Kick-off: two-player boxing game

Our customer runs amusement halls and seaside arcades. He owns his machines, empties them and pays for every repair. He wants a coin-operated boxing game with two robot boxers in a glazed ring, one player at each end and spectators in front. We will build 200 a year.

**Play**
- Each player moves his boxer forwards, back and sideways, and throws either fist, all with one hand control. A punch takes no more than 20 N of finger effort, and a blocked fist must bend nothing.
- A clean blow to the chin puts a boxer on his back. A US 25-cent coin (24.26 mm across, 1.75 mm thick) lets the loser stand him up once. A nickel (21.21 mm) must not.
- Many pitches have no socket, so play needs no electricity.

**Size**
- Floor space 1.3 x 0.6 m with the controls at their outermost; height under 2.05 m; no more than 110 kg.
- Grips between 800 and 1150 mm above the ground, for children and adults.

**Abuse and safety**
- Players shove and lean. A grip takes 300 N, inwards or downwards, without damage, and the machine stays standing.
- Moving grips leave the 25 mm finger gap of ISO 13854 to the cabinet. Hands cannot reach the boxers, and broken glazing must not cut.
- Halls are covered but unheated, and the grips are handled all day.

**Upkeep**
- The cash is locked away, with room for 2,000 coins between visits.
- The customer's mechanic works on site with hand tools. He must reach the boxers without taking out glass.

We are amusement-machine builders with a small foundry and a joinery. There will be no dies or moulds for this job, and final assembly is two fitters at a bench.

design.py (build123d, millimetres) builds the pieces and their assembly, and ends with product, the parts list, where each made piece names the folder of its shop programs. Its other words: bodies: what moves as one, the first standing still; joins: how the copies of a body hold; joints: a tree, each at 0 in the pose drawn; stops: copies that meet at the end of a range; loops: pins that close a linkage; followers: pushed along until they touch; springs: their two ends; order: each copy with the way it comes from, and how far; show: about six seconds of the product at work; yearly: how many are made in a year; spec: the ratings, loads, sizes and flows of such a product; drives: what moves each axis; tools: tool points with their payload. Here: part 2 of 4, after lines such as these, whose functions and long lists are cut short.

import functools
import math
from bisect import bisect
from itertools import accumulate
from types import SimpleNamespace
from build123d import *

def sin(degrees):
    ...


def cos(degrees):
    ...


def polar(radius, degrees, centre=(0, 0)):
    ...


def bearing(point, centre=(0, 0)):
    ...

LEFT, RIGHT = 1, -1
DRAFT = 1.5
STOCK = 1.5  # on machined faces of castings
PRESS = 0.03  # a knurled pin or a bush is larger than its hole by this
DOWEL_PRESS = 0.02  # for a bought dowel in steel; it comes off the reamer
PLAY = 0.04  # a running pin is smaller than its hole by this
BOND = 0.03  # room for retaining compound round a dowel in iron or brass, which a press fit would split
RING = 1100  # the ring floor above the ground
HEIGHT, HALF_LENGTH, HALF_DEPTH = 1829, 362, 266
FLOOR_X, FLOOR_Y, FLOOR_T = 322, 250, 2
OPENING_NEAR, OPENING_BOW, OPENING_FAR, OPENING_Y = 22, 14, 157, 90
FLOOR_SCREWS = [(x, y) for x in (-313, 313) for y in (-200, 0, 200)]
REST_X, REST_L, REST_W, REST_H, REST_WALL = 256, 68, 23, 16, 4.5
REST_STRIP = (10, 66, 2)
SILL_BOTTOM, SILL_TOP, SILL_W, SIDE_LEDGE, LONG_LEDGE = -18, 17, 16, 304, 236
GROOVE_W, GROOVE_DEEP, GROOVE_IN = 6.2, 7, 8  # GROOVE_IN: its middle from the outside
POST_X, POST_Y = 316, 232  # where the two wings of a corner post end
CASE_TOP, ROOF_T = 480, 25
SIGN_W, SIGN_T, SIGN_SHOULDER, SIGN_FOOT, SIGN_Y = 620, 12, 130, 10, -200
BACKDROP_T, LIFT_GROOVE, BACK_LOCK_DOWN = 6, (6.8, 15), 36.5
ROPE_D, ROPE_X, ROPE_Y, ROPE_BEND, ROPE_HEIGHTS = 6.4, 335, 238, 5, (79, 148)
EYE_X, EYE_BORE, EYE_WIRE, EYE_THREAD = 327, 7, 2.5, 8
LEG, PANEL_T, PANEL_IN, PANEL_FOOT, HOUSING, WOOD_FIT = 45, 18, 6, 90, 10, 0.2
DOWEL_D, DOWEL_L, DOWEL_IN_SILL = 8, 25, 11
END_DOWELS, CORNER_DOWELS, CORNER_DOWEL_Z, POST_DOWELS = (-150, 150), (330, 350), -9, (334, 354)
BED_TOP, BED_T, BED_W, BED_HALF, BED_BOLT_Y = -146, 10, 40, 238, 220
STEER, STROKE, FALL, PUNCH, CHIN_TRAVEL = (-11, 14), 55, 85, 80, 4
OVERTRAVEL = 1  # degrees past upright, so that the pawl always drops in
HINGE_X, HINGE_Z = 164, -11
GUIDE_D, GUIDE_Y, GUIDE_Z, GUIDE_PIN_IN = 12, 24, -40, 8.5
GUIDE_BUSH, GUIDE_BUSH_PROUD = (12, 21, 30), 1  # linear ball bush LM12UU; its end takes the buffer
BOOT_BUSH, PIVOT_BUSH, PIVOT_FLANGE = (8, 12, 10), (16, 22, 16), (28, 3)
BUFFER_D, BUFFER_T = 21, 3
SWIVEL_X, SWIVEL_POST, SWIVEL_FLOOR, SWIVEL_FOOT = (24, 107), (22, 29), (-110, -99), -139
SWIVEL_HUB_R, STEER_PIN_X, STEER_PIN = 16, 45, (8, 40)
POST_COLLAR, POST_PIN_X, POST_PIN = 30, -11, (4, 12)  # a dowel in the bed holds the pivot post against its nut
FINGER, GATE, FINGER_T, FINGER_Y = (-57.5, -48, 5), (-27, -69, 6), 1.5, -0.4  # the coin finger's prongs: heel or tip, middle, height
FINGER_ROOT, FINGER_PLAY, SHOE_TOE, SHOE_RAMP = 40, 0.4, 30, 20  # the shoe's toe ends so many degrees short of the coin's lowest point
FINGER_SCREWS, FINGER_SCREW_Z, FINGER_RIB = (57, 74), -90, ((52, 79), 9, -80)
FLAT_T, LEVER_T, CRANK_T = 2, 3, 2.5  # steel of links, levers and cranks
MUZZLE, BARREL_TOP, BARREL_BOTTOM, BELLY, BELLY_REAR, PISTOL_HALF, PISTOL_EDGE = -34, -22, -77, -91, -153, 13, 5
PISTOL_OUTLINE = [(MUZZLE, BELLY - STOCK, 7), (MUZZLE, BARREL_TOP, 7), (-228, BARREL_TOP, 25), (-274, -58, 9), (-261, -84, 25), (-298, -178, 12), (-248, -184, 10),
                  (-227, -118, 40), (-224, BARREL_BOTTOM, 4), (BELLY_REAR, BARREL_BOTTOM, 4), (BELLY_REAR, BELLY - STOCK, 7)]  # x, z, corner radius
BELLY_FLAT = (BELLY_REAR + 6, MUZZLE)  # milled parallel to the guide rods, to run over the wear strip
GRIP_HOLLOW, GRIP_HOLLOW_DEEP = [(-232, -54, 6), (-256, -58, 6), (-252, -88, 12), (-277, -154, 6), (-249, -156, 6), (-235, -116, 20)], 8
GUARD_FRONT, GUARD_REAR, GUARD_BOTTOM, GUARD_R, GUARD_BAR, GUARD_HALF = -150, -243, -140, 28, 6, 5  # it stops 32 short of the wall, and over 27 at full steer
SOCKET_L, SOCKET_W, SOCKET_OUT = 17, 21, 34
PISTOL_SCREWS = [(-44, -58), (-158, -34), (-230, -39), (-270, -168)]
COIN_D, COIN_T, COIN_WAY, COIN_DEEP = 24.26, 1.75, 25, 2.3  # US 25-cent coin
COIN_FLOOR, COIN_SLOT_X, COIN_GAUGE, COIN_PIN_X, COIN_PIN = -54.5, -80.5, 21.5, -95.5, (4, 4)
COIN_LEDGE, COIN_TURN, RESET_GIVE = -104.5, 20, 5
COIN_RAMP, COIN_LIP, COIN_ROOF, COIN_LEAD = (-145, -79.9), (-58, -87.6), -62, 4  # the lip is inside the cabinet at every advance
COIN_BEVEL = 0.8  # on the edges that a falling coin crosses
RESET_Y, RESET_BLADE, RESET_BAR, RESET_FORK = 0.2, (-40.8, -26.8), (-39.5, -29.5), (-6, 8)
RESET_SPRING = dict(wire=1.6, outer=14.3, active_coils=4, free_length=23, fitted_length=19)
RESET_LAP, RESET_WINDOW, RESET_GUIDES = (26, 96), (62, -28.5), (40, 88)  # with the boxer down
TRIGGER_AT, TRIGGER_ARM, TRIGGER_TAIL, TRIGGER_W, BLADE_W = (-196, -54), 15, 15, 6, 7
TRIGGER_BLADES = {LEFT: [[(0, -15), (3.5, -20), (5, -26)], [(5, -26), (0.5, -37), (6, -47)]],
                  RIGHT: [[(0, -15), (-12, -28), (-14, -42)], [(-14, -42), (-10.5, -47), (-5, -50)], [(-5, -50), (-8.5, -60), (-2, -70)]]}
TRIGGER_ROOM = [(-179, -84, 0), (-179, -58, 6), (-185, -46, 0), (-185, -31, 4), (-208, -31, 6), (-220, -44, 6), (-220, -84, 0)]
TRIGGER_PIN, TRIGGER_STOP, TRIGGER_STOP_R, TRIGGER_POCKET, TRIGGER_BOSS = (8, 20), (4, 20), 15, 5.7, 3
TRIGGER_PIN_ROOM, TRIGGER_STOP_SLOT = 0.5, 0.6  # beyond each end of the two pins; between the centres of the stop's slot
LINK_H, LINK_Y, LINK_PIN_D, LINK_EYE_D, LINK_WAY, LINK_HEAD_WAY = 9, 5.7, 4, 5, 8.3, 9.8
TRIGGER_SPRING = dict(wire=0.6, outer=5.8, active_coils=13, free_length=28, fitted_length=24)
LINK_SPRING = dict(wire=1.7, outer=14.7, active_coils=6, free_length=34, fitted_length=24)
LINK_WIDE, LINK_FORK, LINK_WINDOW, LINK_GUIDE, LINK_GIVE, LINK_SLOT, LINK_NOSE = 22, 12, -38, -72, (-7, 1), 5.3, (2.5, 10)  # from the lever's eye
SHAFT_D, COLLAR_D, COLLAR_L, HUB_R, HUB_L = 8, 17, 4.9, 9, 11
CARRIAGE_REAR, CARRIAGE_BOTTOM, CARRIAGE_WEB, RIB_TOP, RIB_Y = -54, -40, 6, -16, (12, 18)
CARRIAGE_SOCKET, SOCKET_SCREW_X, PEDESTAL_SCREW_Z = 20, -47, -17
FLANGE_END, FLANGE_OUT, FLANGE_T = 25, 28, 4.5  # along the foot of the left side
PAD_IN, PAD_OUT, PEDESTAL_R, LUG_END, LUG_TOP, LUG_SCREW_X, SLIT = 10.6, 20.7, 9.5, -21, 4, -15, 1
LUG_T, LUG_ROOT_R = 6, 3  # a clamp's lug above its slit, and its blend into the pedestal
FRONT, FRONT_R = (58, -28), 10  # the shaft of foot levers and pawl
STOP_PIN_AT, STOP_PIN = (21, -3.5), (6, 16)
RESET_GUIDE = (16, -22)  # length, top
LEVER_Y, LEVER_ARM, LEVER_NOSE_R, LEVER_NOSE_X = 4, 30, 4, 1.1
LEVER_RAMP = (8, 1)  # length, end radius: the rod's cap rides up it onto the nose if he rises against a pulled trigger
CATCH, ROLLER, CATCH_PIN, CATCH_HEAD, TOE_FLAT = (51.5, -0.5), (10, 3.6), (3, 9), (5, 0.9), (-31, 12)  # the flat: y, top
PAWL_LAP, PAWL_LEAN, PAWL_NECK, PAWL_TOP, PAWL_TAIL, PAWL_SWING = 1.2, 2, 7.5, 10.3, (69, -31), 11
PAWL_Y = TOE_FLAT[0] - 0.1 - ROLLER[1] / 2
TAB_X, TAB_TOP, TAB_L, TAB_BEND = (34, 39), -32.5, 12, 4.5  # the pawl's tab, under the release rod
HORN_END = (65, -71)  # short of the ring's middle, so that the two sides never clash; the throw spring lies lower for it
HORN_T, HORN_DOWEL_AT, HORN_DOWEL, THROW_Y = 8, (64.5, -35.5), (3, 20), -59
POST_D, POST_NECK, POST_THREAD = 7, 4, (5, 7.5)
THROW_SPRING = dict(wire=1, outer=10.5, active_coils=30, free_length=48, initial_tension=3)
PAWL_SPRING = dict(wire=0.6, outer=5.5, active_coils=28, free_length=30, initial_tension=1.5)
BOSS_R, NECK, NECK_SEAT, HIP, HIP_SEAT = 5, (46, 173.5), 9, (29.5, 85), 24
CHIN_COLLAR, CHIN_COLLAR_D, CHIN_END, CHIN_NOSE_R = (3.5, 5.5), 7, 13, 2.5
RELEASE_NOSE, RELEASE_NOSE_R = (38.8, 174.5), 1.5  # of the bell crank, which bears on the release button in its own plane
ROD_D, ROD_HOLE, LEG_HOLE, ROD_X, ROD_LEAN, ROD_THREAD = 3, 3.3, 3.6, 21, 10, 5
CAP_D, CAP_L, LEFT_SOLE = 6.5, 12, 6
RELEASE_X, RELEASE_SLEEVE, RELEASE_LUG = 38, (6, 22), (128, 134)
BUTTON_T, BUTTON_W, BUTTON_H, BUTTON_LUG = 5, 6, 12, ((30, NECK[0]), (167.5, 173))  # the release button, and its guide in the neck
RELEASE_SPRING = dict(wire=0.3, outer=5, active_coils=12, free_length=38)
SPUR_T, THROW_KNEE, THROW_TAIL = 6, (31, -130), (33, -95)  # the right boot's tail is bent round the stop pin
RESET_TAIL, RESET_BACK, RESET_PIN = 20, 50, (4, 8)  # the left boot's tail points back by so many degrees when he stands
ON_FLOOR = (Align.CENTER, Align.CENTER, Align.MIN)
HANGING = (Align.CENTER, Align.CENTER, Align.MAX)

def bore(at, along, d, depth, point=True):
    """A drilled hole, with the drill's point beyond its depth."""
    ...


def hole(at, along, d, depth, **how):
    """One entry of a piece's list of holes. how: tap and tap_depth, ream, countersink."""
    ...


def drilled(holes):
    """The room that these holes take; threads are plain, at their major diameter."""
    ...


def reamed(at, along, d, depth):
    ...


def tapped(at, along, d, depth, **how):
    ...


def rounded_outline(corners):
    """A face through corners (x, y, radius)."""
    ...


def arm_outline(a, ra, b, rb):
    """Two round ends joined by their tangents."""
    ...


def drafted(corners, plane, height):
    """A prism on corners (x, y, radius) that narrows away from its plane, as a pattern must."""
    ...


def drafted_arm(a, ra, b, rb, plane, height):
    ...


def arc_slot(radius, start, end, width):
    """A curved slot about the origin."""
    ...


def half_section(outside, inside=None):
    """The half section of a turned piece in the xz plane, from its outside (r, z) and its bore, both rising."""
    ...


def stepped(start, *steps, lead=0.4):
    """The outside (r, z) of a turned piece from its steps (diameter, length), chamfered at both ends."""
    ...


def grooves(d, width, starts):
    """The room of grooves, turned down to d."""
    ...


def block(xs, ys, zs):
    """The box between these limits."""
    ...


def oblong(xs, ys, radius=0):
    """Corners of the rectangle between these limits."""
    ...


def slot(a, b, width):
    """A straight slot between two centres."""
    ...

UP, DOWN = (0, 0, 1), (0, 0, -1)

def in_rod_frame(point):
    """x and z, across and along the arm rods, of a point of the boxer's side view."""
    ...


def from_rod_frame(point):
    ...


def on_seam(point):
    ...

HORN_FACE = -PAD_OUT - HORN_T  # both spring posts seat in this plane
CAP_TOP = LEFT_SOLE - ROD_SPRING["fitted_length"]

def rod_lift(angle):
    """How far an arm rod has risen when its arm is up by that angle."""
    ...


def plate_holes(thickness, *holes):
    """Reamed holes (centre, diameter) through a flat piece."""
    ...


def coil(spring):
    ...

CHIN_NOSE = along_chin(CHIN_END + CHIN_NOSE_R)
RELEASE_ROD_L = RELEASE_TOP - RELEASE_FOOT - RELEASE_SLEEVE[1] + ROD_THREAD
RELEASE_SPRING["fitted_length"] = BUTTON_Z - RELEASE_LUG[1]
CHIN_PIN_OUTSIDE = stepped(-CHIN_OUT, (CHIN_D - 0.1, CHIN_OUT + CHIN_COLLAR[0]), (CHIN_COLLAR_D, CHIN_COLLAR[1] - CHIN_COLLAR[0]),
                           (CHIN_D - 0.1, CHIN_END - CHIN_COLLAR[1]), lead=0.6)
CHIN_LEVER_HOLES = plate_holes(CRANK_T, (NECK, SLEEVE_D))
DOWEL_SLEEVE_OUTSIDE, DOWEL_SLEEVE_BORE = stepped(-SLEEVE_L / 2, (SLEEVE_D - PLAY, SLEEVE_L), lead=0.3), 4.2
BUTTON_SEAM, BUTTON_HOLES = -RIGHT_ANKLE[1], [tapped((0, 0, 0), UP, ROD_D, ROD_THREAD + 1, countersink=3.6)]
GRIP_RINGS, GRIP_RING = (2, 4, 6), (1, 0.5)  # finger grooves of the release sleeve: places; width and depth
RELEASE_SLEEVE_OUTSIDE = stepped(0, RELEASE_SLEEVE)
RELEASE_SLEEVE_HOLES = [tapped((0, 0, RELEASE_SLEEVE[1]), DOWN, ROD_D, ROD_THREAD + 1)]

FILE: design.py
def make_chin_pin():
    with BuildPart() as pin:
        revolve(half_section(CHIN_PIN_OUTSIDE), Axis.Z)
    return pin.part


def make_bell_crank():
    with BuildPart() as crank:
        with BuildSketch():
            with Locations(NECK):
                Circle(5)
            with Locations(CHIN_NOSE):
                Circle(CHIN_NOSE_R)
            add(arm_outline(NECK, 2.4, CHIN_NOSE, 1.6))
            add(arm_outline(polar(3.2, 130, NECK), 1.6, RELEASE_NOSE, RELEASE_NOSE_R))
        extrude(amount=CRANK_T)
        add(drilled(CHIN_LEVER_HOLES), mode=Mode.SUBTRACT)
    return crank.part


def make_dowel_sleeve():
    with BuildPart() as sleeve:
        revolve(half_section(DOWEL_SLEEVE_OUTSIDE), Axis.Z)
        Hole(DOWEL_SLEEVE_BORE / 2)
    return sleeve.part


def make_release_rod():
    with BuildPart() as rod:
        revolve(half_section(stepped(0, (ROD_D, RELEASE_ROD_L), lead=0.3)), Axis.Z)
    return rod.part


def make_release_button():
    """Its foot is screwed on flush with the rod's end; its head rises at the seam, under the bell crank."""
    xs, half = (-BUTTON_T / 2, BUTTON_T / 2), BUTTON_W / 2
    with BuildPart() as button:
        add(block(xs, (-half, BUTTON_SEAM + half), (0, BUTTON_H)))
        add(block(xs, (-half, BUTTON_SEAM - half), (ROD_THREAD, BUTTON_H)), mode=Mode.SUBTRACT)
        add(drilled(BUTTON_HOLES), mode=Mode.SUBTRACT)
    return button.part


def make_release_sleeve():
    with BuildPart() as sleeve:
        revolve(half_section(RELEASE_SLEEVE_OUTSIDE), Axis.Z)
        add(grooves(RELEASE_SLEEVE[0] - 2 * GRIP_RING[1], GRIP_RING[0], GRIP_RINGS), mode=Mode.SUBTRACT)
        add(drilled(RELEASE_SLEEVE_HOLES), mode=Mode.SUBTRACT)
    return sleeve.part


def make_release_spring():
    return coil(RELEASE_SPRING)


# ======================================================================== the carriage and what it carries


def headstone(centre, radius, base):
    """The side view of a cast boss with a round top, standing with draft on z = base."""
    x, z = centre
    foot = radius / cos(DRAFT) + (z - base) * math.tan(math.radians(DRAFT))
    with BuildSketch() as outline:
        with BuildLine():
            ThreePointArc(polar(radius, DRAFT, centre), (x, z + radius), polar(radius, 180 - DRAFT, centre))
            Polyline(polar(radius, 180 - DRAFT, centre), (x - foot, base), (x + foot, base), polar(radius, DRAFT, centre))
        make_face()
    return outline.sketch


def upright_boss(along, centre, radius, base, ends):
    """Such a boss about an axis along "X" or "Y"; ends are its drafted faces at the height of that axis."""
    (low, high), lean = sorted(ends), math.tan(math.radians(DRAFT))
    down, up = centre[1] - base, radius + 1
    face, side = (Plane.YZ, Plane.XZ) if along == "X" else (Plane.XZ, Plane.YZ)
    with BuildPart() as stone:
        with BuildSketch(face):
            add(headstone(centre, radius, base))
        extrude(amount=150, both=True)
        with BuildSketch(side):
            Polygon((low - down * lean, base), (high + down * lean, base), (high - up * lean, centre[1] + up), (low + up * lean, centre[1] + up), align=None)
        extrude(amount=150, both=True, mode=Mode.INTERSECT)
    return stone.part


GUIDE_ON_CARRIAGE = GUIDE_Z - HINGE_Z
RESET_Z = RESET_BAR[0] - HINGE_Z  # the underside of the reset fork's bar
RESET_SLOT = (-RESET_Y - FLAT_T - 0.15, 0.15 - RESET_Y)
FLANGE_TOP = CARRIAGE_BOTTOM + FLANGE_T
SLIT_Z = (LUG_TOP - LUG_T - SLIT, LUG_TOP - LUG_T)


@functools.cache
def carriage_casting():
    floor = Plane.XY.offset(CARRIAGE_BOTTOM)
    with BuildPart() as casting:
        add(drafted(oblong((CARRIAGE_REAR + 1, 4), (-15, 15)), floor, CARRIAGE_WEB))
        add(drafted(oblong((CARRIAGE_REAR + 2, CARRIAGE_REAR + RESET_GUIDE[0]), (-15, 15)), floor, RESET_GUIDE[1] - CARRIAGE_BOTTOM))
        for side in (LEFT, RIGHT):
            pads = (side * (PAD_IN - STOCK), side * (PAD_OUT + STOCK))
            add(drafted(oblong((CARRIAGE_REAR + 10, FRONT[0]), [side * y for y in RIB_Y]), floor, RIB_TOP - CARRIAGE_BOTTOM))
            add(upright_boss("X", (side * GUIDE_Y, GUIDE_ON_CARRIAGE), SOCKET_W / 2, CARRIAGE_BOTTOM, (CARRIAGE_REAR, CARRIAGE_REAR + CARRIAGE_SOCKET)))
            add(upright_boss("Y", (0, 0), PEDESTAL_R, CARRIAGE_BOTTOM, pads))
            add(drafted(oblong((LUG_END - 1, 0), (side * (PAD_IN - STOCK - 1.2), side * (PAD_OUT + STOCK + 1.2)), 4), floor, LUG_TOP - CARRIAGE_BOTTOM))
            add(upright_boss("Y", FRONT, FRONT_R, CARRIAGE_BOTTOM, pads))
        add(drafted(oblong((CARRIAGE_REAR + 10, FLANGE_END), (RIB_Y[0] + 2, FLANGE_OUT), 3), floor, FLANGE_T))
        add(upright_boss("Y", STOP_PIN_AT, 5.5, CARRIAGE_BOTTOM, (-RIB_Y[0] + 0.5, -PAD_OUT - STOCK)))
        on_lugs = casting.edges().filter_by(Axis.Y).filter_by_position(Axis.Z, LUG_TOP - 0.1, LUG_TOP + 0.1)
        fillet(on_lugs.filter_by_position(Axis.X, -PEDESTAL_R, 0), LUG_ROOT_R)
    return casting.part


def carriage_holes():
    holes = [reamed((x, -PAD_OUT, z), (0, 1, 0), SHAFT_D, 2 * PAD_OUT + 2) for x, z in ((0, 0), FRONT)]
    holes.append(reamed((STOP_PIN_AT[0], -PAD_OUT, STOP_PIN_AT[1]), (0, 1, 0), STOP_PIN[0] + BOND, 12))
    holes.append(reamed((HORN_DOWEL_AT[0], -PAD_OUT, HORN_DOWEL_AT[1]), (0, 1, 0), HORN_DOWEL[0] + BOND, 12))
    holes.append(tapped((0, PAD_OUT, PEDESTAL_SCREW_Z), (0, -1, 0), 4, 7.5))
    for side in (LEFT, RIGHT):
        lug = (LUG_SCREW_X, side * (PAD_IN + PAD_OUT) / 2, LUG_TOP)
        holes.append(reamed((CARRIAGE_REAR - 0.5, side * GUIDE_Y, GUIDE_ON_CARRIAGE), (1, 0, 0), GUIDE_D + BOND, CARRIAGE_SOCKET + 2))
        holes.append(hole((CARRIAGE_REAR + SOCKET_L - GUIDE_PIN_IN, side * GUIDE_Y, GUIDE_ON_CARRIAGE + SOCKET_W / 2), DOWN, 3, 22))
        holes.append(tapped((SOCKET_SCREW_X, side * (GUIDE_Y + SOCKET_W / 2), GUIDE_ON_CARRIAGE), (0, -side, 0), 4, 6))
        holes += [tapped(lug, DOWN, 4, 16), hole(lug, DOWN, 4.5, LUG_T)]
    return holes


def make_carriage():
    with BuildPart() as carriage:
        add(carriage_casting())
        for side in (LEFT, RIGHT):  # the outer pads; the flange stays
            add(block((-30, 40), (side * PAD_OUT, side * 30), (FLANGE_TOP + 0.5 if side == LEFT else -50, 20)), mode=Mode.SUBTRACT)
            add(block((40, 80), (side * PAD_OUT, side * 30), (-50, 20)), mode=Mode.SUBTRACT)
        add(block((-30, 14), (-PAD_IN, PAD_IN), (RIB_TOP + 2, 20)), mode=Mode.SUBTRACT)  # the inner pads
        add(block((40, 80), (-PAD_IN, PAD_IN), (-50, 20)), mode=Mode.SUBTRACT)
        add(block((-80, -30), RESET_SLOT, (RESET_Z - 0.1, 0)), mode=Mode.SUBTRACT)
        add(block((-30, 0), (-30, 30), SLIT_Z), mode=Mode.SUBTRACT)  # slits of the hinge pin's clamps
        add(drilled(carriage_holes()), mode=Mode.SUBTRACT)
    return carriage.part


HINGE_PIN_Y = -PAD_OUT - 0.3 - HUB_L - 0.2  # under its head
HINGE_HEAD, SCREW_SLOT = (13, 3.5), (1.6, 1.6)
HINGE_PIN_L = PAD_OUT - HINGE_PIN_Y
HINGE_PIN_OUTSIDE = [(3.5, -HINGE_HEAD[1]), (HINGE_HEAD[0] / 2, -1.8), (HINGE_HEAD[0] / 2, 0), *stepped(0, (SHAFT_D - PLAY, HINGE_PIN_L))[-2:]]
HINGE_PIN_OUTSIDE.insert(3, ((SHAFT_D - PLAY) / 2, 0))
HINGE_PIN_HOLES = [tapped((0, 0, HINGE_PIN_L), DOWN, 5, 10)]


def make_hinge_pin():
    with BuildPart() as pin:
        revolve(half_section(HINGE_PIN_OUTSIDE), Axis.Z)
        with Locations((0, 0, -HINGE_HEAD[1])):
            Box(SCREW_SLOT[0], 20, SCREW_SLOT[1], align=ON_FLOOR, mode=Mode.SUBTRACT)
        add(drilled(HINGE_PIN_HOLES), mode=Mode.SUBTRACT)
    return pin.part


# the lever shaft lies along y: M6 end, pawl, shoulder, horn, carriage with the foot levers, M6 end
STUD_END, RELIEF, SHAFT_SHOULDER = 10, (4.6, 1.6), 12
PAWL_SEAT = (PAWL_Y - LEVER_T / 2 - 0.2, PAWL_Y + LEVER_T / 2 + 0.2)
SHAFT_STEP = PAD_OUT - 0.2
LEVER_SHAFT_OUTSIDE = stepped(PAWL_SEAT[0] - STUD_END, (6, STUD_END), (SHAFT_D - PLAY, PAWL_SEAT[1] - PAWL_SEAT[0]),
                              (SHAFT_SHOULDER, HORN_FACE - PAWL_SEAT[1]), (SHAFT_D - PLAY, SHAFT_STEP - HORN_FACE), (6, STUD_END), lead=0.7)
LEVER_SHAFT_RELIEFS = (PAWL_SEAT[0] - RELIEF[1], SHAFT_STEP)


def make_lever_shaft():
    with BuildPart() as shaft:
        revolve(half_section(LEVER_SHAFT_OUTSIDE), Axis.Z)
        add(grooves(*RELIEF, LEVER_SHAFT_RELIEFS), mode=Mode.SUBTRACT)
    return shaft.part


COLLAR_OUTSIDE, COLLAR_BORE = stepped(-COLLAR_L / 2, (COLLAR_D, COLLAR_L)), 8.1


def make_collar():
    with BuildPart() as collar:
        revolve(half_section(COLLAR_OUTSIDE), Axis.Z)
        Hole(COLLAR_BORE / 2)
    return collar.part


LEVER_NOSE = from_rod_frame((LEVER_NOSE_X, CAP_TOP - CAP_L - LEVER_NOSE_R))
LEVER_REACH, NOSE_RISE = math.dist(LEVER_NOSE, FRONT), in_rod_frame(LEVER_NOSE)[1] - in_rod_frame(FRONT)[1]
LEVER_SWING = math.degrees(math.asin((NOSE_RISE + rod_lift(PUNCH)) / LEVER_REACH) - math.asin(NOSE_RISE / LEVER_REACH))
LEVER_EYE = polar(LEVER_ARM, LEVER_SWING / 2 - 90, FRONT)
TRIGGER_SWING = 2 * math.degrees(math.asin(LEVER_ARM * sin(LEVER_SWING / 2) / TRIGGER_ARM))
TRIGGER_EYE = polar(TRIGGER_ARM, TRIGGER_SWING / 2 - 90, (TRIGGER_AT[0] - HINGE_X, TRIGGER_AT[1] - HINGE_Z))
LINK_L = math.dist(LEVER_EYE, TRIGGER_EYE)
FOOT_LEVER_HOLES = plate_holes(LEVER_T, (FRONT, SHAFT_D), (LEVER_EYE, LINK_PIN_D))
LINK_HOLES = plate_holes(FLAT_T, ((0, 0), LINK_EYE_D), ((LINK_L + LINK_GUIDE, 0), LINK_PIN_D))
LINK_END_HOLES, LINK_END_Y = plate_holes(FLAT_T, ((0, 0), LINK_EYE_D)), LINK_Y + FLAT_T + 0.2
LINK_PIN_OUTSIDE, LEVER_PIN_OUTSIDE = (stepped(LEVER_Y - LEVER_T / 2, (LINK_PIN_D + PRESS, LEVER_T), (LINK_EYE_D - PLAY, strips * (FLAT_T + 0.2) + 0.4), (7, 1.2), lead=0.3)
                                       for strips in (1, 2))


def make_foot_lever():
    with BuildPart() as lever:
        with BuildSketch():
            with Locations(FRONT):
                Circle(8)
            with Locations(LEVER_NOSE):
                Circle(LEVER_NOSE_R)
            add(arm_outline(FRONT, 6, LEVER_NOSE, 2.5))
            add(arm_outline(LEVER_NOSE, LEVER_NOSE_R, polar(LEVER_RAMP[0], bearing(FRONT, LEVER_NOSE), LEVER_NOSE), LEVER_RAMP[1]))
            add(arm_outline(FRONT, 6, LEVER_EYE, 5))
        extrude(amount=LEVER_T)
        add(drilled(FOOT_LEVER_HOLES), mode=Mode.SUBTRACT)
    return lever.part


def spring_window(spring, centre):
    """A nose at each end keeps the spring in it."""
    with BuildSketch() as window:
        with Locations(centre):
            Rectangle(spring["fitted_length"], spring["outer"] + 0.5)
        with Locations(*[(centre[0] + end * spring["fitted_length"] / 2, centre[1]) for end in (-1, 1)]):
            RectangleRounded(2 * LINK_NOSE[0], LINK_NOSE[1], 1, mode=Mode.SUBTRACT)
    return window.sketch


def make_trigger_link():
    """From the trigger's eye; its fork slides on the foot lever's pin."""
    with BuildPart() as link:
        with BuildSketch():
            add(slot((0, 0), (LINK_L + LINK_GUIDE, 0), LINK_H))
            with Locations((LINK_L, 0)):
                add(rounded_outline(oblong((LINK_GUIDE - 8, LINK_FORK), (-LINK_WIDE / 2, LINK_WIDE / 2), 3)))
                add(spring_window(LINK_SPRING, (LINK_WINDOW, 0)), mode=Mode.SUBTRACT)
                add(slot((-LINK_GIVE[1], 0), (2 * LINK_FORK, 0), LINK_SLOT), mode=Mode.SUBTRACT)
        extrude(amount=FLAT_T)
        add(drilled(LINK_HOLES), mode=Mode.SUBTRACT)
    return link.part


def make_link_end():
    with BuildPart() as end:
        with BuildSketch():
            add(rounded_outline(oblong((LINK_GUIDE + LINK_GIVE[0] - 7, 7), (-LINK_WIDE / 2, LINK_WIDE / 2), 3)))
            add(spring_window(LINK_SPRING, (LINK_WINDOW, 0)), mode=Mode.SUBTRACT)
            add(slot(*[(LINK_GUIDE + give, 0) for give in LINK_GIVE], LINK_SLOT), mode=Mode.SUBTRACT)
        extrude(amount=FLAT_T)
        add(drilled(LINK_END_HOLES), mode=Mode.SUBTRACT)
    return end.part


def make_link_spring():
    return coil(LINK_SPRING)


def make_lever_pin():
    with BuildPart() as pin:
        revolve(half_section(LEVER_PIN_OUTSIDE), Axis.Z)
    return pin.part


def make_link_pin():
    with BuildPart() as pin:
        revolve(half_section(LINK_PIN_OUTSIDE), Axis.Z)
    return pin.part


PAWL_EYE_D, PAWL_EYE_R = 2, 3.5
PAWL_HOLES = [*plate_holes(LEVER_T, (FRONT, SHAFT_D)), hole((*PAWL_TAIL, LEVER_T), DOWN, PAWL_EYE_D, LEVER_T + 2)]


def pawl_hook():
    """Corners of the hook: throat, tip, the slope that the roller pushes aside as he rises, and back."""
    up = bearing(CATCH, FRONT) + PAWL_LEAN
    touch = polar(ROLLER[0] / 2 + 0.05, up, CATCH)
    tip, throat = polar(PAWL_LAP, up - 90, touch), polar(ROLLER[0] / 2 + 0.3, up + 90, touch)
    back = polar(PAWL_NECK, up + 90, throat)
    return [(FRONT[0] + 2, FRONT[1] + 4, 0), (*polar(-16, up, throat), 8), (*throat, ROLLER[0] / 2 - 0.5), (*tip, 0), (*polar(0.8, up, tip), 0),
            (throat[0] + 0.5, PAWL_TOP, 3), (*polar(6, up, back), 4), (*polar(-10, up, back), 12), (FRONT[0] - 6, FRONT[1] - 2, 0)]


TAB_KNEE = TAB_TOP - LEVER_T - TAB_BEND  # where its bend begins


def pawl_outline():
    """Hub, hook, the tail that its spring pulls onto the horn's pin, and the arm that carries the tab."""
    with BuildSketch() as outline:
        with Locations(FRONT):
            Circle(7.5)
        add(rounded_outline(pawl_hook()))
        add(arm_outline(FRONT, 5, PAWL_TAIL, PAWL_EYE_R))
        add(rounded_outline([(TAB_X[0], TAB_KNEE, 0), (TAB_X[0], TAB_KNEE - 10, 3), (FRONT[0] - 7, TAB_KNEE - 10, 6), (FRONT[0] + 3, FRONT[1] - 3, 0),
                             (FRONT[0] - 5, FRONT[1] + 1, 0), (TAB_X[1] + 5, TAB_KNEE - 3, 1.5), (TAB_X[1], TAB_KNEE - 3, 1.5), (TAB_X[1], TAB_KNEE, 0)]))
    return outline.sketch


def make_pawl():
    with BuildPart() as pawl:
        extrude(pawl_outline(), LEVER_T)
        with BuildSketch(Plane.YZ.offset(TAB_X[0])):
            add(bend_section((TAB_KNEE, -TAB_BEND), TAB_BEND, LEVER_T, 0, 90))
            with Locations((TAB_TOP, -TAB_BEND)):
                Rectangle(LEVER_T, TAB_L - TAB_BEND, align=Align.MAX)
        extrude(amount=TAB_X[1] - TAB_X[0])
        add(drilled(PAWL_HOLES), mode=Mode.SUBTRACT)
    return pawl.part


HORN_HOLES = [*plate_holes(HORN_T, (FRONT, SHAFT_D), (HORN_DOWEL_AT, HORN_DOWEL[0])), tapped((*HORN_END, HORN_T), DOWN, POST_THREAD[0], HORN_T + 1.6)]
POST_END, POST_SLOT, POST_UNDERCUT = 4 - THROW_Y, (1.1, 1.5), (3.8, 1.3)
POST_OUTSIDE = stepped(-HORN_FACE - POST_THREAD[1], POST_THREAD, (POST_D, POST_END + HORN_FACE), lead=0.5)
POST_GROOVE = 1.5
POST_GROOVES = [-y - POST_GROOVE / 2 for y in (PAWL_Y, THROW_Y)]


def make_horn():
    with BuildPart() as horn:
        with BuildSketch():
            add(arm_outline(FRONT, 8, HORN_END, 6))
            with Locations(HORN_DOWEL_AT):
                Circle(4.5)
        extrude(amount=HORN_T)
        add(drilled(HORN_HOLES), mode=Mode.SUBTRACT)
    return horn.part


def make_spring_post():
    """It is screwed home against its shoulder."""
    with BuildPart() as post:
        revolve(half_section(POST_OUTSIDE), Axis.Z)
        add(grooves(POST_NECK, POST_GROOVE, POST_GROOVES), mode=Mode.SUBTRACT)
        add(grooves(*POST_UNDERCUT, [-HORN_FACE - POST_UNDERCUT[1]]), mode=Mode.SUBTRACT)
        with Locations((0, 0, POST_END)):
            Box(POST_SLOT[0], POST_D, POST_SLOT[1], align=HANGING, mode=Mode.SUBTRACT)
    return post.part


def throw_ends(fall):
    """Where the throw spring's hooks bear, behind the necks of the tail's post and the horn's."""
    tail = polar(THROW_TAIL[0], THROW_TAIL[1] + fall)
    return polar(POST_NECK / 2, bearing(tail, HORN_END), tail), polar(POST_NECK / 2, bearing(HORN_END, tail), HORN_END)


PAWL_SPRING_ENDS = polar(PAWL_EYE_D / 2, bearing(HORN_END, PAWL_TAIL), PAWL_TAIL), polar(POST_NECK / 2, bearing(HORN_END, PAWL_TAIL), HORN_END)
PAWL_SPRING["fitted_length"] = math.dist(*PAWL_SPRING_ENDS)
THROW_SPRINGS = [dict(THROW_SPRING, fitted_length=math.dist(*throw_ends(fall))) for fall in (0, FALL)]


def make_stretched_throw_spring():
    return coil(THROW_SPRINGS[0])


def make_throw_spring():
    return coil(THROW_SPRINGS[1])

def make_pawl_spring():
    return coil(PAWL_SPRING)


def reset_at(fall):
    """How far the reset fork is ahead of the hinge."""
    return RESET_TAIL * sin(fall - RESET_BACK)


# Link and fork are drawn as they lie in the pistol when the boxer is down.
FORK_X, COIN_PIN_AT = HINGE_X + reset_at(FALL), (COIN_PIN_X, COIN_FLOOR + COIN_GAUGE + COIN_PIN[0] / 2)
RESET_REAR, RESET_WIDE = COIN_PIN_X - 5, (RESET_WINDOW[1] - LINK_WIDE / 2, RESET_WINDOW[1] + LINK_WIDE / 2)
RESET_HOLES = plate_holes(FLAT_T, (COIN_PIN_AT, COIN_PIN[0] - DOWEL_PRESS), *[((x, RESET_WINDOW[1]), LINK_PIN_D) for x in RESET_GUIDES])


def make_reset_link():
    """Its blade, in the pistol, carries the pin that meets the coin."""
    (low, high), (start, end) = RESET_BLADE, RESET_LAP
    with BuildPart() as link:
        with BuildSketch():
            add(rounded_outline([(RESET_REAR, low, 2), (end, low, 3), (end, RESET_WIDE[1], 3), (start, RESET_WIDE[1], 3), (start, high, 3), (RESET_REAR, high, 2)]))
            add(spring_window(RESET_SPRING, RESET_WINDOW), mode=Mode.SUBTRACT)
        extrude(amount=FLAT_T)
        add(drilled(RESET_HOLES), mode=Mode.SUBTRACT)
    return link.part


def make_reset_fork():
    """It takes the pin of the left boot's tail, and is drawn by the link through the spring."""
    (low, high), (start, end), (rear, front) = RESET_BAR, RESET_LAP, (FORK_X + x for x in RESET_FORK)
    top, play = HINGE_Z - HUB_R - 1.3, (LINK_SLOT - LINK_EYE_D + PLAY) / 2
    with BuildPart() as fork:
        with BuildSketch():
            add(rounded_outline([(start, low, 3), (front, low, 3), (front, top, 1), (rear, top, 1), (rear, high, 3), (end, high, 3),
                                 (end, RESET_WIDE[1], 3), (start, RESET_WIDE[1], 3)]))
            add(slot((FORK_X, HINGE_Z - RESET_TAIL - 0.3), (FORK_X, HINGE_Z), RESET_PIN[0] + 0.2), mode=Mode.SUBTRACT)
            add(spring_window(RESET_SPRING, RESET_WINDOW), mode=Mode.SUBTRACT)
            add([slot((x - RESET_GIVE + play, RESET_WINDOW[1]), (x - play, RESET_WINDOW[1]), LINK_SLOT) for x in RESET_GUIDES], mode=Mode.SUBTRACT)
        extrude(amount=FLAT_T)
    return fork.part


def make_reset_spring():
    return coil(RESET_SPRING)


# ======================================================================== the swivel

GUIDE_START = MUZZLE - SOCKET_L
GUIDE_L = HINGE_X + CARRIAGE_REAR + SOCKET_L - GUIDE_START
GUIDE_OUTSIDE = stepped(0, (GUIDE_D, GUIDE_L), lead=1)
GUIDE_HOLES = [hole((-GUIDE_D / 2, 0, z), (1, 0, 0), 3, GUIDE_D + 1) for z in (GUIDE_PIN_IN, GUIDE_L - GUIDE_PIN_IN)]


def make_guide_rod():
    """Hardened and ground shaft, h6, as ball bushes need."""
    with BuildPart() as rod:
        revolve(half_section(GUIDE_OUTSIDE), Axis.Z)
        add(drilled(GUIDE_HOLES), mode=Mode.SUBTRACT)
    return rod.part


def make_buffer():
    with BuildPart() as buffer:
        Cylinder(BUFFER_D / 2, BUFFER_T, align=ON_FLOOR)
        Hole(GUIDE_D / 2 + 0.15)
    return buffer.part


FINGER_SEAT = oblong((FINGER_RIB[0][0] - 2.2, FINGER_RIB[0][1] + 2.2), (SWIVEL_FLOOR[1], FINGER_RIB[2] + 6), 4.1)  # milled on the rib's side


@functools.cache
def swivel_casting():
    parting, reach = Plane.XY.offset(SWIVEL_FLOOR[0]), GUIDE_Y + SWIVEL_POST[1] / 2 - 1
    thick = SWIVEL_FLOOR[1] - SWIVEL_FLOOR[0]
    with BuildPart() as casting:
        add(drafted([(0, -12, 0), (SWIVEL_X[0] + 4, -reach, 6), (SWIVEL_X[1] - 2, -reach, 0), (SWIVEL_X[1] - 2, reach, 0),
                     (SWIVEL_X[0] + 4, reach, 6), (0, 12, 0)], parting, thick - 1))
        add(drafted(oblong(FINGER_RIB[0], (FINGER_Y - STOCK - 0.8, FINGER_RIB[1]), 1.5), parting, FINGER_RIB[2] - SWIVEL_FLOOR[0]))
        with Locations((0, 0, SWIVEL_FLOOR[0])):
            Cone(SWIVEL_HUB_R, SWIVEL_HUB_R - 0.3, thick + STOCK, align=ON_FLOOR)
        add(drafted_arm((0, 0), SWIVEL_HUB_R, (STEER_PIN_X, 0), 9, parting, SWIVEL_FOOT - STOCK - SWIVEL_FLOOR[0]))
        for side in (LEFT, RIGHT):
            for end, inward in zip(SWIVEL_X, (1, -1)):
                faces = [end + inward * (GUIDE_BUSH_PROUD + along) for along in (0, SWIVEL_POST[0])]
                add(upright_boss("X", (side * GUIDE_Y, GUIDE_Z), SWIVEL_POST[1] / 2, SWIVEL_FLOOR[0], faces))
    return casting.part


def swivel_holes():
    holes = [reamed((0, 0, SWIVEL_FOOT), UP, PIVOT_BUSH[1], SWIVEL_FLOOR[1] - SWIVEL_FOOT + 2), reamed((STEER_PIN_X, 0, SWIVEL_FOOT), UP, STEER_PIN[0] + BOND, STEER_PIN[1] - 14)]
    holes += [reamed((SWIVEL_X[0] - 0.5, side * GUIDE_Y, GUIDE_Z), (1, 0, 0), GUIDE_BUSH[1] + BOND, SWIVEL_X[1] - SWIVEL_X[0] + 3) for side in (LEFT, RIGHT)]
    return holes + [tapped((x, FINGER_Y, FINGER_SCREW_Z), (0, 1, 0), 5, FINGER_RIB[1] + 2) for x in FINGER_SCREWS]


def make_swivel():
    with BuildPart() as swivel:
        add(swivel_casting())
        add(block((-20, 60), (-20, 20), (SWIVEL_FOOT - 5, SWIVEL_FOOT)), mode=Mode.SUBTRACT)
        add(bore((0, 0, SWIVEL_FLOOR[1]), UP, 2 * SWIVEL_HUB_R + 2, 5, point=False), mode=Mode.SUBTRACT)
        with BuildSketch(Plane.XZ.offset(-FINGER_Y)):
            add(rounded_outline(FINGER_SEAT))
        extrude(amount=5, mode=Mode.SUBTRACT)
        add(drilled(swivel_holes()), mode=Mode.SUBTRACT)
    return swivel.part


POST_FOOT, CLIP_GROOVE, POST_RELIEF = SWIVEL_FOOT - PIVOT_FLANGE[1], (15.2, 1.1), (9.4, 4)  # groove for a circlip DIN 471 16 x 1
POST_STUD, CLIP_Z = 29, SWIVEL_FLOOR[1] + 0.1
PIVOT_POST_OUTSIDE = stepped(BED_TOP - POST_STUD, (12, POST_STUD), (POST_COLLAR, POST_FOOT - BED_TOP), (PIVOT_BUSH[0] - PLAY, SWIVEL_FLOOR[1] + 4 - POST_FOOT), lead=1)

PIVOT_POST_HOLES = [hole((POST_PIN_X, 0, BED_TOP), UP, POST_PIN[0] + 0.2, POST_FOOT - BED_TOP + 1)]


def make_pivot_post():
    with BuildPart() as post:
        revolve(half_section(PIVOT_POST_OUTSIDE), Axis.Z)
        add(grooves(*CLIP_GROOVE, [CLIP_Z]), mode=Mode.SUBTRACT)
        add(grooves(*POST_RELIEF, [BED_TOP - POST_RELIEF[1]]), mode=Mode.SUBTRACT)
        add(drilled(PIVOT_POST_HOLES), mode=Mode.SUBTRACT)
    return post.part


def prong(tip, z, high, root):
    return [(root, z + high / 2, 4), (tip, z + high / 2, 1), (tip, z - high / 2, 1), (root, z - high / 2, 4)]


def bend_section(centre, radius, thickness, start, end):
    """The section of a bend in sheet, between two angles about its centre."""
    with BuildSketch() as bend:
        with BuildLine():
            for r in (radius, radius + thickness):
                ThreePointArc(*[polar(r, a, centre) for a in (start, (start + end) / 2, end)])
            for a in (start, end):
                Line(polar(radius, a, centre), polar(radius + thickness, a, centre))
        make_face()
    return bend.sketch


def make_coin_finger():
    """Of hard strip. The upper prong ends in a shoe, which slides on the ledge and carries the coin beyond it, against the reset link's pin.
    Drawn back from there, it lets the coin fall; pushed on, it bends down over the ledge's end, and the coin passes under the pin.
    The lower prong runs in the wide way of the trigger links, and keeps the coin in the barrel until the way to the chute is open."""
    (heel, middle, high), sole, foot = FINGER, COIN_FLOOR + FINGER_PLAY, FINGER_SCREW_Z - 7
    top, under, seat = middle + high / 2, middle - high / 2, (heel - COIN_WAY / 2, sole + COIN_WAY / 2)
    toe, ramp = seat[0] + COIN_WAY / 2 * sin(SHOE_TOE), heel + (under - sole) / math.tan(math.radians(SHOE_RAMP))
    rear, front = FINGER_SCREWS[0] - 6.5, FINGER_SCREWS[1] + 6.5
    with BuildPart() as finger:
        with BuildSketch():
            add(rounded_outline([(rear, top, 10), (toe, top, 0), (toe, sole, 0.5), (heel, sole, 3), (ramp, under, 10), (FINGER_ROOT, under, 6),
                                 *prong(*GATE, FINGER_ROOT), (rear, foot, 3), (front, foot, 3), (front, GATE[1], 10)]))
            with Locations(seat):
                Circle(COIN_WAY / 2, mode=Mode.SUBTRACT)
            with Locations(*[(x, FINGER_SCREW_Z) for x in FINGER_SCREWS]):
                Circle(2.65, mode=Mode.SUBTRACT)
        extrude(amount=FINGER_T)
    return finger.part


# ======================================================================== the pistol

TRIGGER_SPRING_Z = TRIGGER_AT[1] + TRIGGER_TAIL
TRIGGER_SPRING_X = TRIGGER_AT[0] + TRIGGER_W / 2 / cos(TRIGGER_SWING / 2) - (TRIGGER_TAIL - TRIGGER_SPRING["outer"] / 2) * math.tan(math.radians(TRIGGER_SWING / 2))
TRIGGER_STOP_AT = (TRIGGER_AT[0] - TRIGGER_STOP_R, TRIGGER_AT[1])


def grip_hollow(side):
    return drafted(GRIP_HOLLOW, Plane.XZ.offset(side * STOCK), -side * (GRIP_HOLLOW_DEEP + STOCK))


@functools.cache
def pistol_casting(side):
    seam, out = Plane.XZ.offset(side * STOCK), -side
    rear, top = GUARD_REAR, BARREL_BOTTOM + 4
    with BuildPart() as casting:
        with BuildSketch(seam):
            add(rounded_outline(PISTOL_OUTLINE))
        extrude(amount=out * (PISTOL_HALF + STOCK), taper=DRAFT)
        fillet(casting.faces().sort_by(Axis.Y)[-(side == LEFT)].edges(), PISTOL_EDGE)
        inner = (GUARD_FRONT - GUARD_BAR, GUARD_BOTTOM + GUARD_BAR)
        add(drafted([(GUARD_FRONT, top, 0), (GUARD_FRONT, GUARD_BOTTOM, GUARD_R), (rear, GUARD_BOTTOM, 0), (rear, inner[1], 0),
                     (*inner, GUARD_R - GUARD_BAR), (inner[0], top, 0)], seam, out * (GUARD_HALF + STOCK)))
        add(drafted(oblong((GUIDE_START - 0.6, MUZZLE + 0.6), (GUIDE_Z - SOCKET_W / 2 - 0.6, GUIDE_Z + SOCKET_W / 2 + 0.6), 2), seam, out * (SOCKET_OUT + STOCK)))
        add(drafted_arm(TRIGGER_AT, 9, TRIGGER_STOP_AT, 7, seam, out * (STOCK + PISTOL_HALF + TRIGGER_BOSS)))  # over the trigger's two pins
        add(grip_hollow(side), mode=Mode.SUBTRACT)
    return casting.part


def pistol_pockets(side):
    """What is milled into the seam of a half: name, outline, depth."""
    link_z, throw = TRIGGER_EYE[1] + HINGE_Z, TRIGGER_ARM * sin(TRIGGER_SWING / 2)
    seat = TRIGGER_SPRING_X + TRIGGER_SPRING["fitted_length"] - 3.2
    front, rear, top, floor = COIN_SLOT_X + COIN_WAY / 2, COIN_SLOT_X - COIN_WAY / 2, COIN_PIN_AT[1] + COIN_PIN[0] / 2 + 0.5, COIN_FLOOR
    over, outside = FINGER[1] + FINGER[2] / 2 + FINGER_PLAY, MUZZLE + 6
    coin_way = [(front, BARREL_TOP + 6, 0), (front, over, 0), (outside, over, 0), (outside, floor, 0),
                (COIN_LEDGE, floor, 0), (COIN_LEDGE, floor - 3, 0), (COIN_LIP[0] + 6, COIN_ROOF, 0), (outside, COIN_ROOF, 0),
                (outside, BELLY - 6, 0), (COIN_LIP[0], BELLY - 6, 0), (*COIN_LIP, 0), (*COIN_RAMP, COIN_TURN), (COIN_RAMP[0], top, 3.1),
                (rear, top, 0), (rear - COIN_LEAD, BARREL_TOP, 0), (rear - COIN_LEAD, BARREL_TOP + 6, 0)]
    end = RESET_REAR - reset_at(FALL) + reset_at(-OVERTRAVEL) - RESET_GIVE - 3
    reset_way = oblong((end, outside + 3), (RESET_BLADE[0] - 0.2, RESET_BLADE[1] + 0.2), 3.1)
    return [("trigger room", rounded_outline(TRIGGER_ROOM), TRIGGER_POCKET),
            ("link way", slot((TRIGGER_AT[0] - throw, link_z), (outside, link_z), LINK_H + 1.4), LINK_WAY),
            ("link pin way", slot((TRIGGER_AT[0] - throw, link_z), (TRIGGER_AT[0] + throw, link_z), LINK_H), LINK_HEAD_WAY),
            ("spring way", slot((TRIGGER_AT[0] - 1, TRIGGER_SPRING_Z), (seat, TRIGGER_SPRING_Z), 6.4), LEVER_Y + 3.2),
            ("spring seat", slot((seat, TRIGGER_SPRING_Z - 3), (seat, TRIGGER_SPRING_Z + 3), 6.4), LEVER_Y + 3.2),
            ("coin way", rounded_outline(coin_way), COIN_DEEP) if side == RIGHT else ("reset link way", rounded_outline(reset_way), RESET_Y + FLAT_T + 0.15)]


def coin_bevels(side):
    """The lower edges of the ways that a falling coin crosses: from, to, height, depth under the seam."""
    turn = (COIN_RAMP[0] + 9, COIN_LEDGE - 6, TRIGGER_EYE[1] + HINGE_Z - LINK_H / 2 - 0.7, COIN_DEEP * (side == RIGHT))
    return [turn] if side == RIGHT else [turn, (COIN_SLOT_X - 5, COIN_SLOT_X + 5, RESET_BLADE[0] - 0.2, 0)]


PISTOL_SCREW_SEAT = 10
TRIGGER_STOP_DEEP = TRIGGER_STOP[1] / 2 + TRIGGER_PIN_ROOM


def trigger_stop_slot():
    """The stop's seat in the right half. It points at the trigger pin, so the two pins set the halves to each other and never fight."""
    x, z = TRIGGER_STOP_AT
    return slot((x - TRIGGER_STOP_SLOT / 2, z), (x + TRIGGER_STOP_SLOT / 2, z), TRIGGER_STOP[0] + PLAY)


def pistol_holes(side):
    out = (0, side, 0)
    holes = [reamed(on_seam(TRIGGER_AT), out, TRIGGER_PIN[0], TRIGGER_PIN[1] / 2 + TRIGGER_PIN_ROOM)]
    if side == LEFT:
        holes.append(reamed(on_seam(TRIGGER_STOP_AT), out, TRIGGER_STOP[0], TRIGGER_STOP_DEEP))
    holes += [tapped((x, 0, z), out, 4, PISTOL_HALF + 1.5) if side == LEFT else hole((x, 0, z), out, 4.5, PISTOL_HALF + 1) for x, z in PISTOL_SCREWS]
    holes.append(reamed((MUZZLE + 0.5, side * GUIDE_Y, GUIDE_Z), (-1, 0, 0), GUIDE_D + BOND, SOCKET_L + 2.5))
    holes.append(hole((GUIDE_START + GUIDE_PIN_IN, side * GUIDE_Y, GUIDE_Z + SOCKET_W / 2), DOWN, 3, SOCKET_W + 1))
    return holes


def pistol_half(side):
    with BuildPart() as half:
        add(pistol_casting(side))
        add(block((-300, 0), (0, -side * 5), (-200, 0)), mode=Mode.SUBTRACT)
        add(block(BELLY_FLAT, (0, side * PISTOL_HALF), (BELLY - 5, BELLY)), mode=Mode.SUBTRACT)
        for name, outline, depth in pistol_pockets(side):
            with BuildSketch(Plane.XZ):
                add(outline)
            extrude(amount=-side * depth, mode=Mode.SUBTRACT)
        for start, end, z, depth in coin_bevels(side):
            with BuildSketch(Plane.XZ.offset(-side * depth)):
                add(slot((start, z + 1), (end, z + 1), 2 * (1 + COIN_BEVEL)))
            extrude(amount=-side * (COIN_BEVEL + 0.5), taper=45, mode=Mode.SUBTRACT)
        if side == RIGHT:
            with BuildSketch(Plane.XZ):
                add(trigger_stop_slot())
            extrude(amount=TRIGGER_STOP_DEEP, mode=Mode.SUBTRACT)
            add([bore((x, -PISTOL_SCREW_SEAT, z), (0, -1, 0), 8, 5, point=False) for x, z in PISTOL_SCREWS], mode=Mode.SUBTRACT)
        add(drilled(pistol_holes(side)), mode=Mode.SUBTRACT)
    return half.part


def make_left_pistol_half():
    return pistol_half(LEFT)


def make_right_pistol_half():
    return pistol_half(RIGHT)


TRIGGER_HOLES = plate_holes(LEVER_T, ((0, 0), TRIGGER_PIN[0] + 0.05), ((0, -TRIGGER_ARM), LINK_PIN_D))


def trigger(side):
    """Drawn at half pull. A pin in the curved slot ends its travel both ways; the nose on its tail holds the spring."""
    ends = [180 + way * (TRIGGER_SWING / 2 - 0.4) for way in (-1, 1)]
    with BuildPart() as lever:
        with BuildSketch():
            Circle(7.5)
            add(arm_outline((0, 0), 6, (0, -TRIGGER_ARM), 5))
            add(rounded_outline(oblong((-TRIGGER_W / 2, TRIGGER_W / 2), (0, TRIGGER_TAIL + 4), 1)))
            add(slot((0, TRIGGER_TAIL), (TRIGGER_W / 2 + 1.5, TRIGGER_TAIL), 2.2))
            add(arc_slot(TRIGGER_STOP_R, *ends, TRIGGER_STOP[0] + 6))
            Polygon((0, -5), (0, 5), polar(TRIGGER_STOP_R, ends[0] - 12), polar(TRIGGER_STOP_R, ends[1] + 12), align=None)
            for points in TRIGGER_BLADES[side]:
                SlotArc(Edge.make_three_point_arc(*points), BLADE_W)
            add(arc_slot(TRIGGER_STOP_R, *ends, TRIGGER_STOP[0] + 0.2), mode=Mode.SUBTRACT)
        extrude(amount=LEVER_T)
        add(drilled(TRIGGER_HOLES), mode=Mode.SUBTRACT)
    return lever.part


def make_upper_trigger():
    return trigger(LEFT)


def make_lower_trigger():
    return trigger(RIGHT)


def make_trigger_spring():
    return coil(TRIGGER_SPRING)


# ======================================================================== the ring and its case: heights from the ring floor

SIDE_GROOVE_X, LONG_GROOVE_Y = HALF_LENGTH - GROOVE_IN, HALF_DEPTH - GROOVE_IN
PANE_X, PANE_Y = POST_X + GROOVE_DEEP, POST_Y + GROOVE_DEEP  # the floors of the posts' grooves
PANE_Z = SILL_TOP - GROOVE_DEEP
GROOVED_H = CASE_TOP + GROOVE_DEEP - PANE_Z  # between the floors of the sill's groove and the roof's
END_PANEL_X, LONG_PANEL_Y = HALF_LENGTH - PANEL_IN, HALF_DEPTH - PANEL_IN  # outer faces
PILOT = 2.8  # for wood screws of 4


def make_ring_floor():
    with BuildPart() as floor:
        with BuildSketch():
            Rectangle(2 * FLOOR_X - 1, 2 * FLOOR_Y - 1)
            for end in (-1, 1):
                add(rounded_outline([(end * OPENING_NEAR, -OPENING_Y, 1), (end * OPENING_FAR, -OPENING_Y, 1), (end * OPENING_FAR, OPENING_Y, 1),
                                     (end * OPENING_NEAR, OPENING_Y, 1), (end * OPENING_BOW, 0, 60)]), mode=Mode.SUBTRACT)
            with Locations(*FLOOR_SCREWS, (-REST_X, 0), (REST_X, 0)):
                Circle(2.25, mode=Mode.SUBTRACT)
        extrude(amount=FLOOR_T)
    return floor.part


REST_SECTION = [(-REST_W / 2, 0, 3), (REST_W / 2, 0, 3), (REST_W / 2, REST_H, 7), (-REST_W / 2, REST_H, 7)]
REST_BORE = oblong((-REST_W / 2 + REST_WALL, REST_W / 2 - REST_WALL), (REST_WALL, REST_H - REST_WALL), 2)
REST_HOLES = [hole((0, 0, REST_H), DOWN, 8, REST_WALL + 0.5), hole((0, 0, REST_WALL), DOWN, 4.5, REST_WALL + 1)]


def make_rest():
    """A length of hollow rubber fender, on which the fallen boxer's back lands."""
    with BuildPart() as rest:
        with BuildSketch(Plane.XZ):
            add(rounded_outline(REST_SECTION))
            add(rounded_outline(REST_BORE), mode=Mode.SUBTRACT)
        extrude(amount=REST_L / 2, both=True)
        add(drilled(REST_HOLES), mode=Mode.SUBTRACT)
    return rest.part


def make_rest_strip():
    with BuildPart() as strip:
        with BuildSketch():
            RectangleRounded(*REST_STRIP[:2], 1)
            Circle(2.25, mode=Mode.SUBTRACT)
        extrude(amount=REST_STRIP[2])
    return strip.part


def dowel_hole(at, along, depth):
    return hole(at, along, DOWEL_D, depth + 0.5)


SIDE_SILL_HOLES = [dowel_hole((END_PANEL_X - PANEL_T / 2, y, SILL_BOTTOM), UP, DOWEL_IN_SILL) for y in END_DOWELS]
SIDE_SILL_HOLES += [hole((x, y, -FLOOR_T), DOWN, PILOT, 11) for x, y in FLOOR_SCREWS if x > 0]
SIDE_SILL_HOLES += [dowel_hole((x, end * FLOOR_Y, CORNER_DOWEL_Z), (0, -end, 0), DOWEL_L - DOWEL_IN_SILL) for x in CORNER_DOWELS for end in (-1, 1)]
LONG_SILL_HOLES = [dowel_hole((end * x, FLOOR_Y, CORNER_DOWEL_Z), (0, 1, 0), DOWEL_IN_SILL) for x in CORNER_DOWELS for end in (-1, 1)]
LONG_SILL_HOLES += [dowel_hole((end * x, LONG_GROOVE_Y, SILL_TOP), DOWN, DOWEL_IN_SILL) for x in POST_DOWELS for end in (-1, 1)]
LEDGE_CORNER = 6


def make_side_sill():
    """A ledge for the floor, a flat level with it, and an upstand with the groove for the glass."""
    ys = (-FLOOR_Y, FLOOR_Y)
    with BuildPart() as sill:
        add(block((SIDE_LEDGE, HALF_LENGTH), ys, (SILL_BOTTOM, SILL_TOP)))
        add(block((SIDE_LEDGE, HALF_LENGTH - SILL_W), ys, (0, SILL_TOP)), mode=Mode.SUBTRACT)
        add(block((SIDE_LEDGE, FLOOR_X), ys, (-FLOOR_T, 0)), mode=Mode.SUBTRACT)
        add(block((SIDE_GROOVE_X - GROOVE_W / 2, SIDE_GROOVE_X + GROOVE_W / 2), ys, (PANE_Z, SILL_TOP)), mode=Mode.SUBTRACT)
        add(drilled(SIDE_SILL_HOLES), mode=Mode.SUBTRACT)
    return sill.part


def long_sill_outline():
    ledge = SIDE_LEDGE - LEDGE_CORNER - 1
    return rounded_outline([(-HALF_LENGTH, HALF_DEPTH, 0), (-HALF_LENGTH, FLOOR_Y, 0), (-ledge, FLOOR_Y, LEDGE_CORNER), (-ledge, LONG_LEDGE, 0),
                            (ledge, LONG_LEDGE, 0), (ledge, FLOOR_Y, LEDGE_CORNER), (HALF_LENGTH, FLOOR_Y, 0), (HALF_LENGTH, HALF_DEPTH, 0)])


def long_groove(y):
    return slot((-PANE_X, y), (PANE_X, y), GROOVE_W)


def make_long_sill():
    """It slides on from the side, last; until then its place is the way in to the boxers' hinges."""
    with BuildPart() as sill:
        with BuildSketch(Plane.XY.offset(SILL_BOTTOM)):
            add(long_sill_outline())
        extrude(amount=SILL_TOP - SILL_BOTTOM)
        add(block((-HALF_LENGTH, HALF_LENGTH), (LONG_LEDGE, FLOOR_Y), (-FLOOR_T, SILL_TOP)), mode=Mode.SUBTRACT)
        with BuildSketch(Plane.XY.offset(PANE_Z)):
            add(long_groove(LONG_GROOVE_Y))
        extrude(amount=GROOVE_DEEP, mode=Mode.SUBTRACT)
        add(drilled(LONG_SILL_HOLES), mode=Mode.SUBTRACT)
    return sill.part


def post_holes(end):
    holes = [dowel_hole((end * x, LONG_GROOVE_Y, SILL_TOP), UP, DOWEL_L - DOWEL_IN_SILL) for x in POST_DOWELS]
    holes.append(hole((end * SIDE_GROOVE_X, LONG_GROOVE_Y, CASE_TOP), DOWN, PILOT, 27))
    return holes + [hole((end * EYE_X, FLOOR_Y, z), (0, 1, 0), 1.7, EYE_THREAD + 1) for z in ROPE_HEIGHTS]


def post_groove(rear):
    """Across the wide wing. In a rear post it is open to the outside, so that the backdrop comes out."""
    return LONG_GROOVE_Y - GROOVE_W / 2, HALF_DEPTH + 1 if rear else LONG_GROOVE_Y + GROOVE_W / 2


def corner_post(end, rear):
    """An angle of beech with a groove in each wing, drawn at the rear corner at that end of x."""
    def along(xs, ys):
        return block([end * x for x in xs], ys, (SILL_TOP, CASE_TOP))

    with BuildPart() as post:
        add(along((POST_X, HALF_LENGTH), (POST_Y, HALF_DEPTH)))
        add(along((POST_X, HALF_LENGTH - SILL_W), (POST_Y, FLOOR_Y)), mode=Mode.SUBTRACT)
        add(along((POST_X, PANE_X), post_groove(rear)), mode=Mode.SUBTRACT)
        add(along((SIDE_GROOVE_X - GROOVE_W / 2, SIDE_GROOVE_X + GROOVE_W / 2), (POST_Y, PANE_Y)), mode=Mode.SUBTRACT)
        add(drilled(post_holes(end)), mode=Mode.SUBTRACT)
    return post.part


def make_right_post():
    return corner_post(1, rear=False)


def make_left_post():
    return corner_post(-1, rear=False)


def make_right_rear_post():
    return corner_post(1, rear=True)


def make_left_rear_post():
    return corner_post(-1, rear=True)


ROOF_TOP = CASE_TOP + ROOF_T
ROOF_HOLES = [hole((a * SIDE_GROOVE_X, b * LONG_GROOVE_Y, ROOF_TOP), DOWN, 4.5, ROOF_T + 1, countersink=8) for a in (-1, 1) for b in (-1, 1)]


def roof_grooves():
    """Outline and depth of each."""
    panes = [long_groove(-LONG_GROOVE_Y), *[slot((s * SIDE_GROOVE_X, -PANE_Y), (s * SIDE_GROOVE_X, PANE_Y), GROOVE_W) for s in (-1, 1)]]
    return [*[(groove, GROOVE_DEEP) for groove in panes], (slot((-PANE_X, LONG_GROOVE_Y), (PANE_X, LONG_GROOVE_Y), LIFT_GROOVE[0]), LIFT_GROOVE[1])]


def sign_groove():
    return slot((-SIGN_W / 2, SIGN_Y), (SIGN_W / 2, SIGN_Y), SIGN_T + WOOD_FIT)


def make_roof():
    with BuildPart() as roof:
        add(block((-HALF_LENGTH, HALF_LENGTH), (-HALF_DEPTH, HALF_DEPTH), (CASE_TOP, ROOF_TOP)))
        for groove, depth in roof_grooves():
            with BuildSketch(Plane.XY.offset(CASE_TOP)):
                add(groove)
            extrude(amount=depth, mode=Mode.SUBTRACT)
        with BuildSketch(Plane.XY.offset(ROOF_TOP)):
            add(sign_groove())
        extrude(amount=-SIGN_FOOT, mode=Mode.SUBTRACT)
        add(drilled(ROOF_HOLES), mode=Mode.SUBTRACT)
    return roof.part


def make_sign():
    top, half = HEIGHT - RING - ROOF_TOP + SIGN_FOOT, SIGN_W / 2
    with BuildPart() as sign:
        with BuildSketch():
            with BuildLine():
                Polyline((half - 50, SIGN_SHOULDER), (half, SIGN_SHOULDER), (half, 0), (-half, 0), (-half, SIGN_SHOULDER), (50 - half, SIGN_SHOULDER))
                ThreePointArc((50 - half, SIGN_SHOULDER), (0, top), (half - 50, SIGN_SHOULDER))
            make_face()
            fillet(vertices().group_by(Axis.Y)[1], 12)
        extrude(amount=SIGN_T)
    return sign.part


BACKDROP_H = GROOVED_H - 2 * WOOD_FIT
BACKDROP_LIFT, BACK_LOCK_Z = CASE_TOP + LIFT_GROOVE[1] - PANE_Z - BACKDROP_H, CASE_TOP - BACK_LOCK_DOWN


def backdrop_outline():
    """The cam of its lock stands up under the roof."""
    with BuildSketch() as outline:
        Rectangle(2 * (PANE_X - 2 * WOOD_FIT), BACKDROP_H, align=(Align.CENTER, Align.MIN))
        add(lock_hole((0, BACK_LOCK_Z - PANE_Z), 90), mode=Mode.SUBTRACT)
    return outline.sketch


def make_backdrop():
    with BuildPart() as backdrop:
        extrude(backdrop_outline(), BACKDROP_T / 2, both=True)
    return backdrop.part
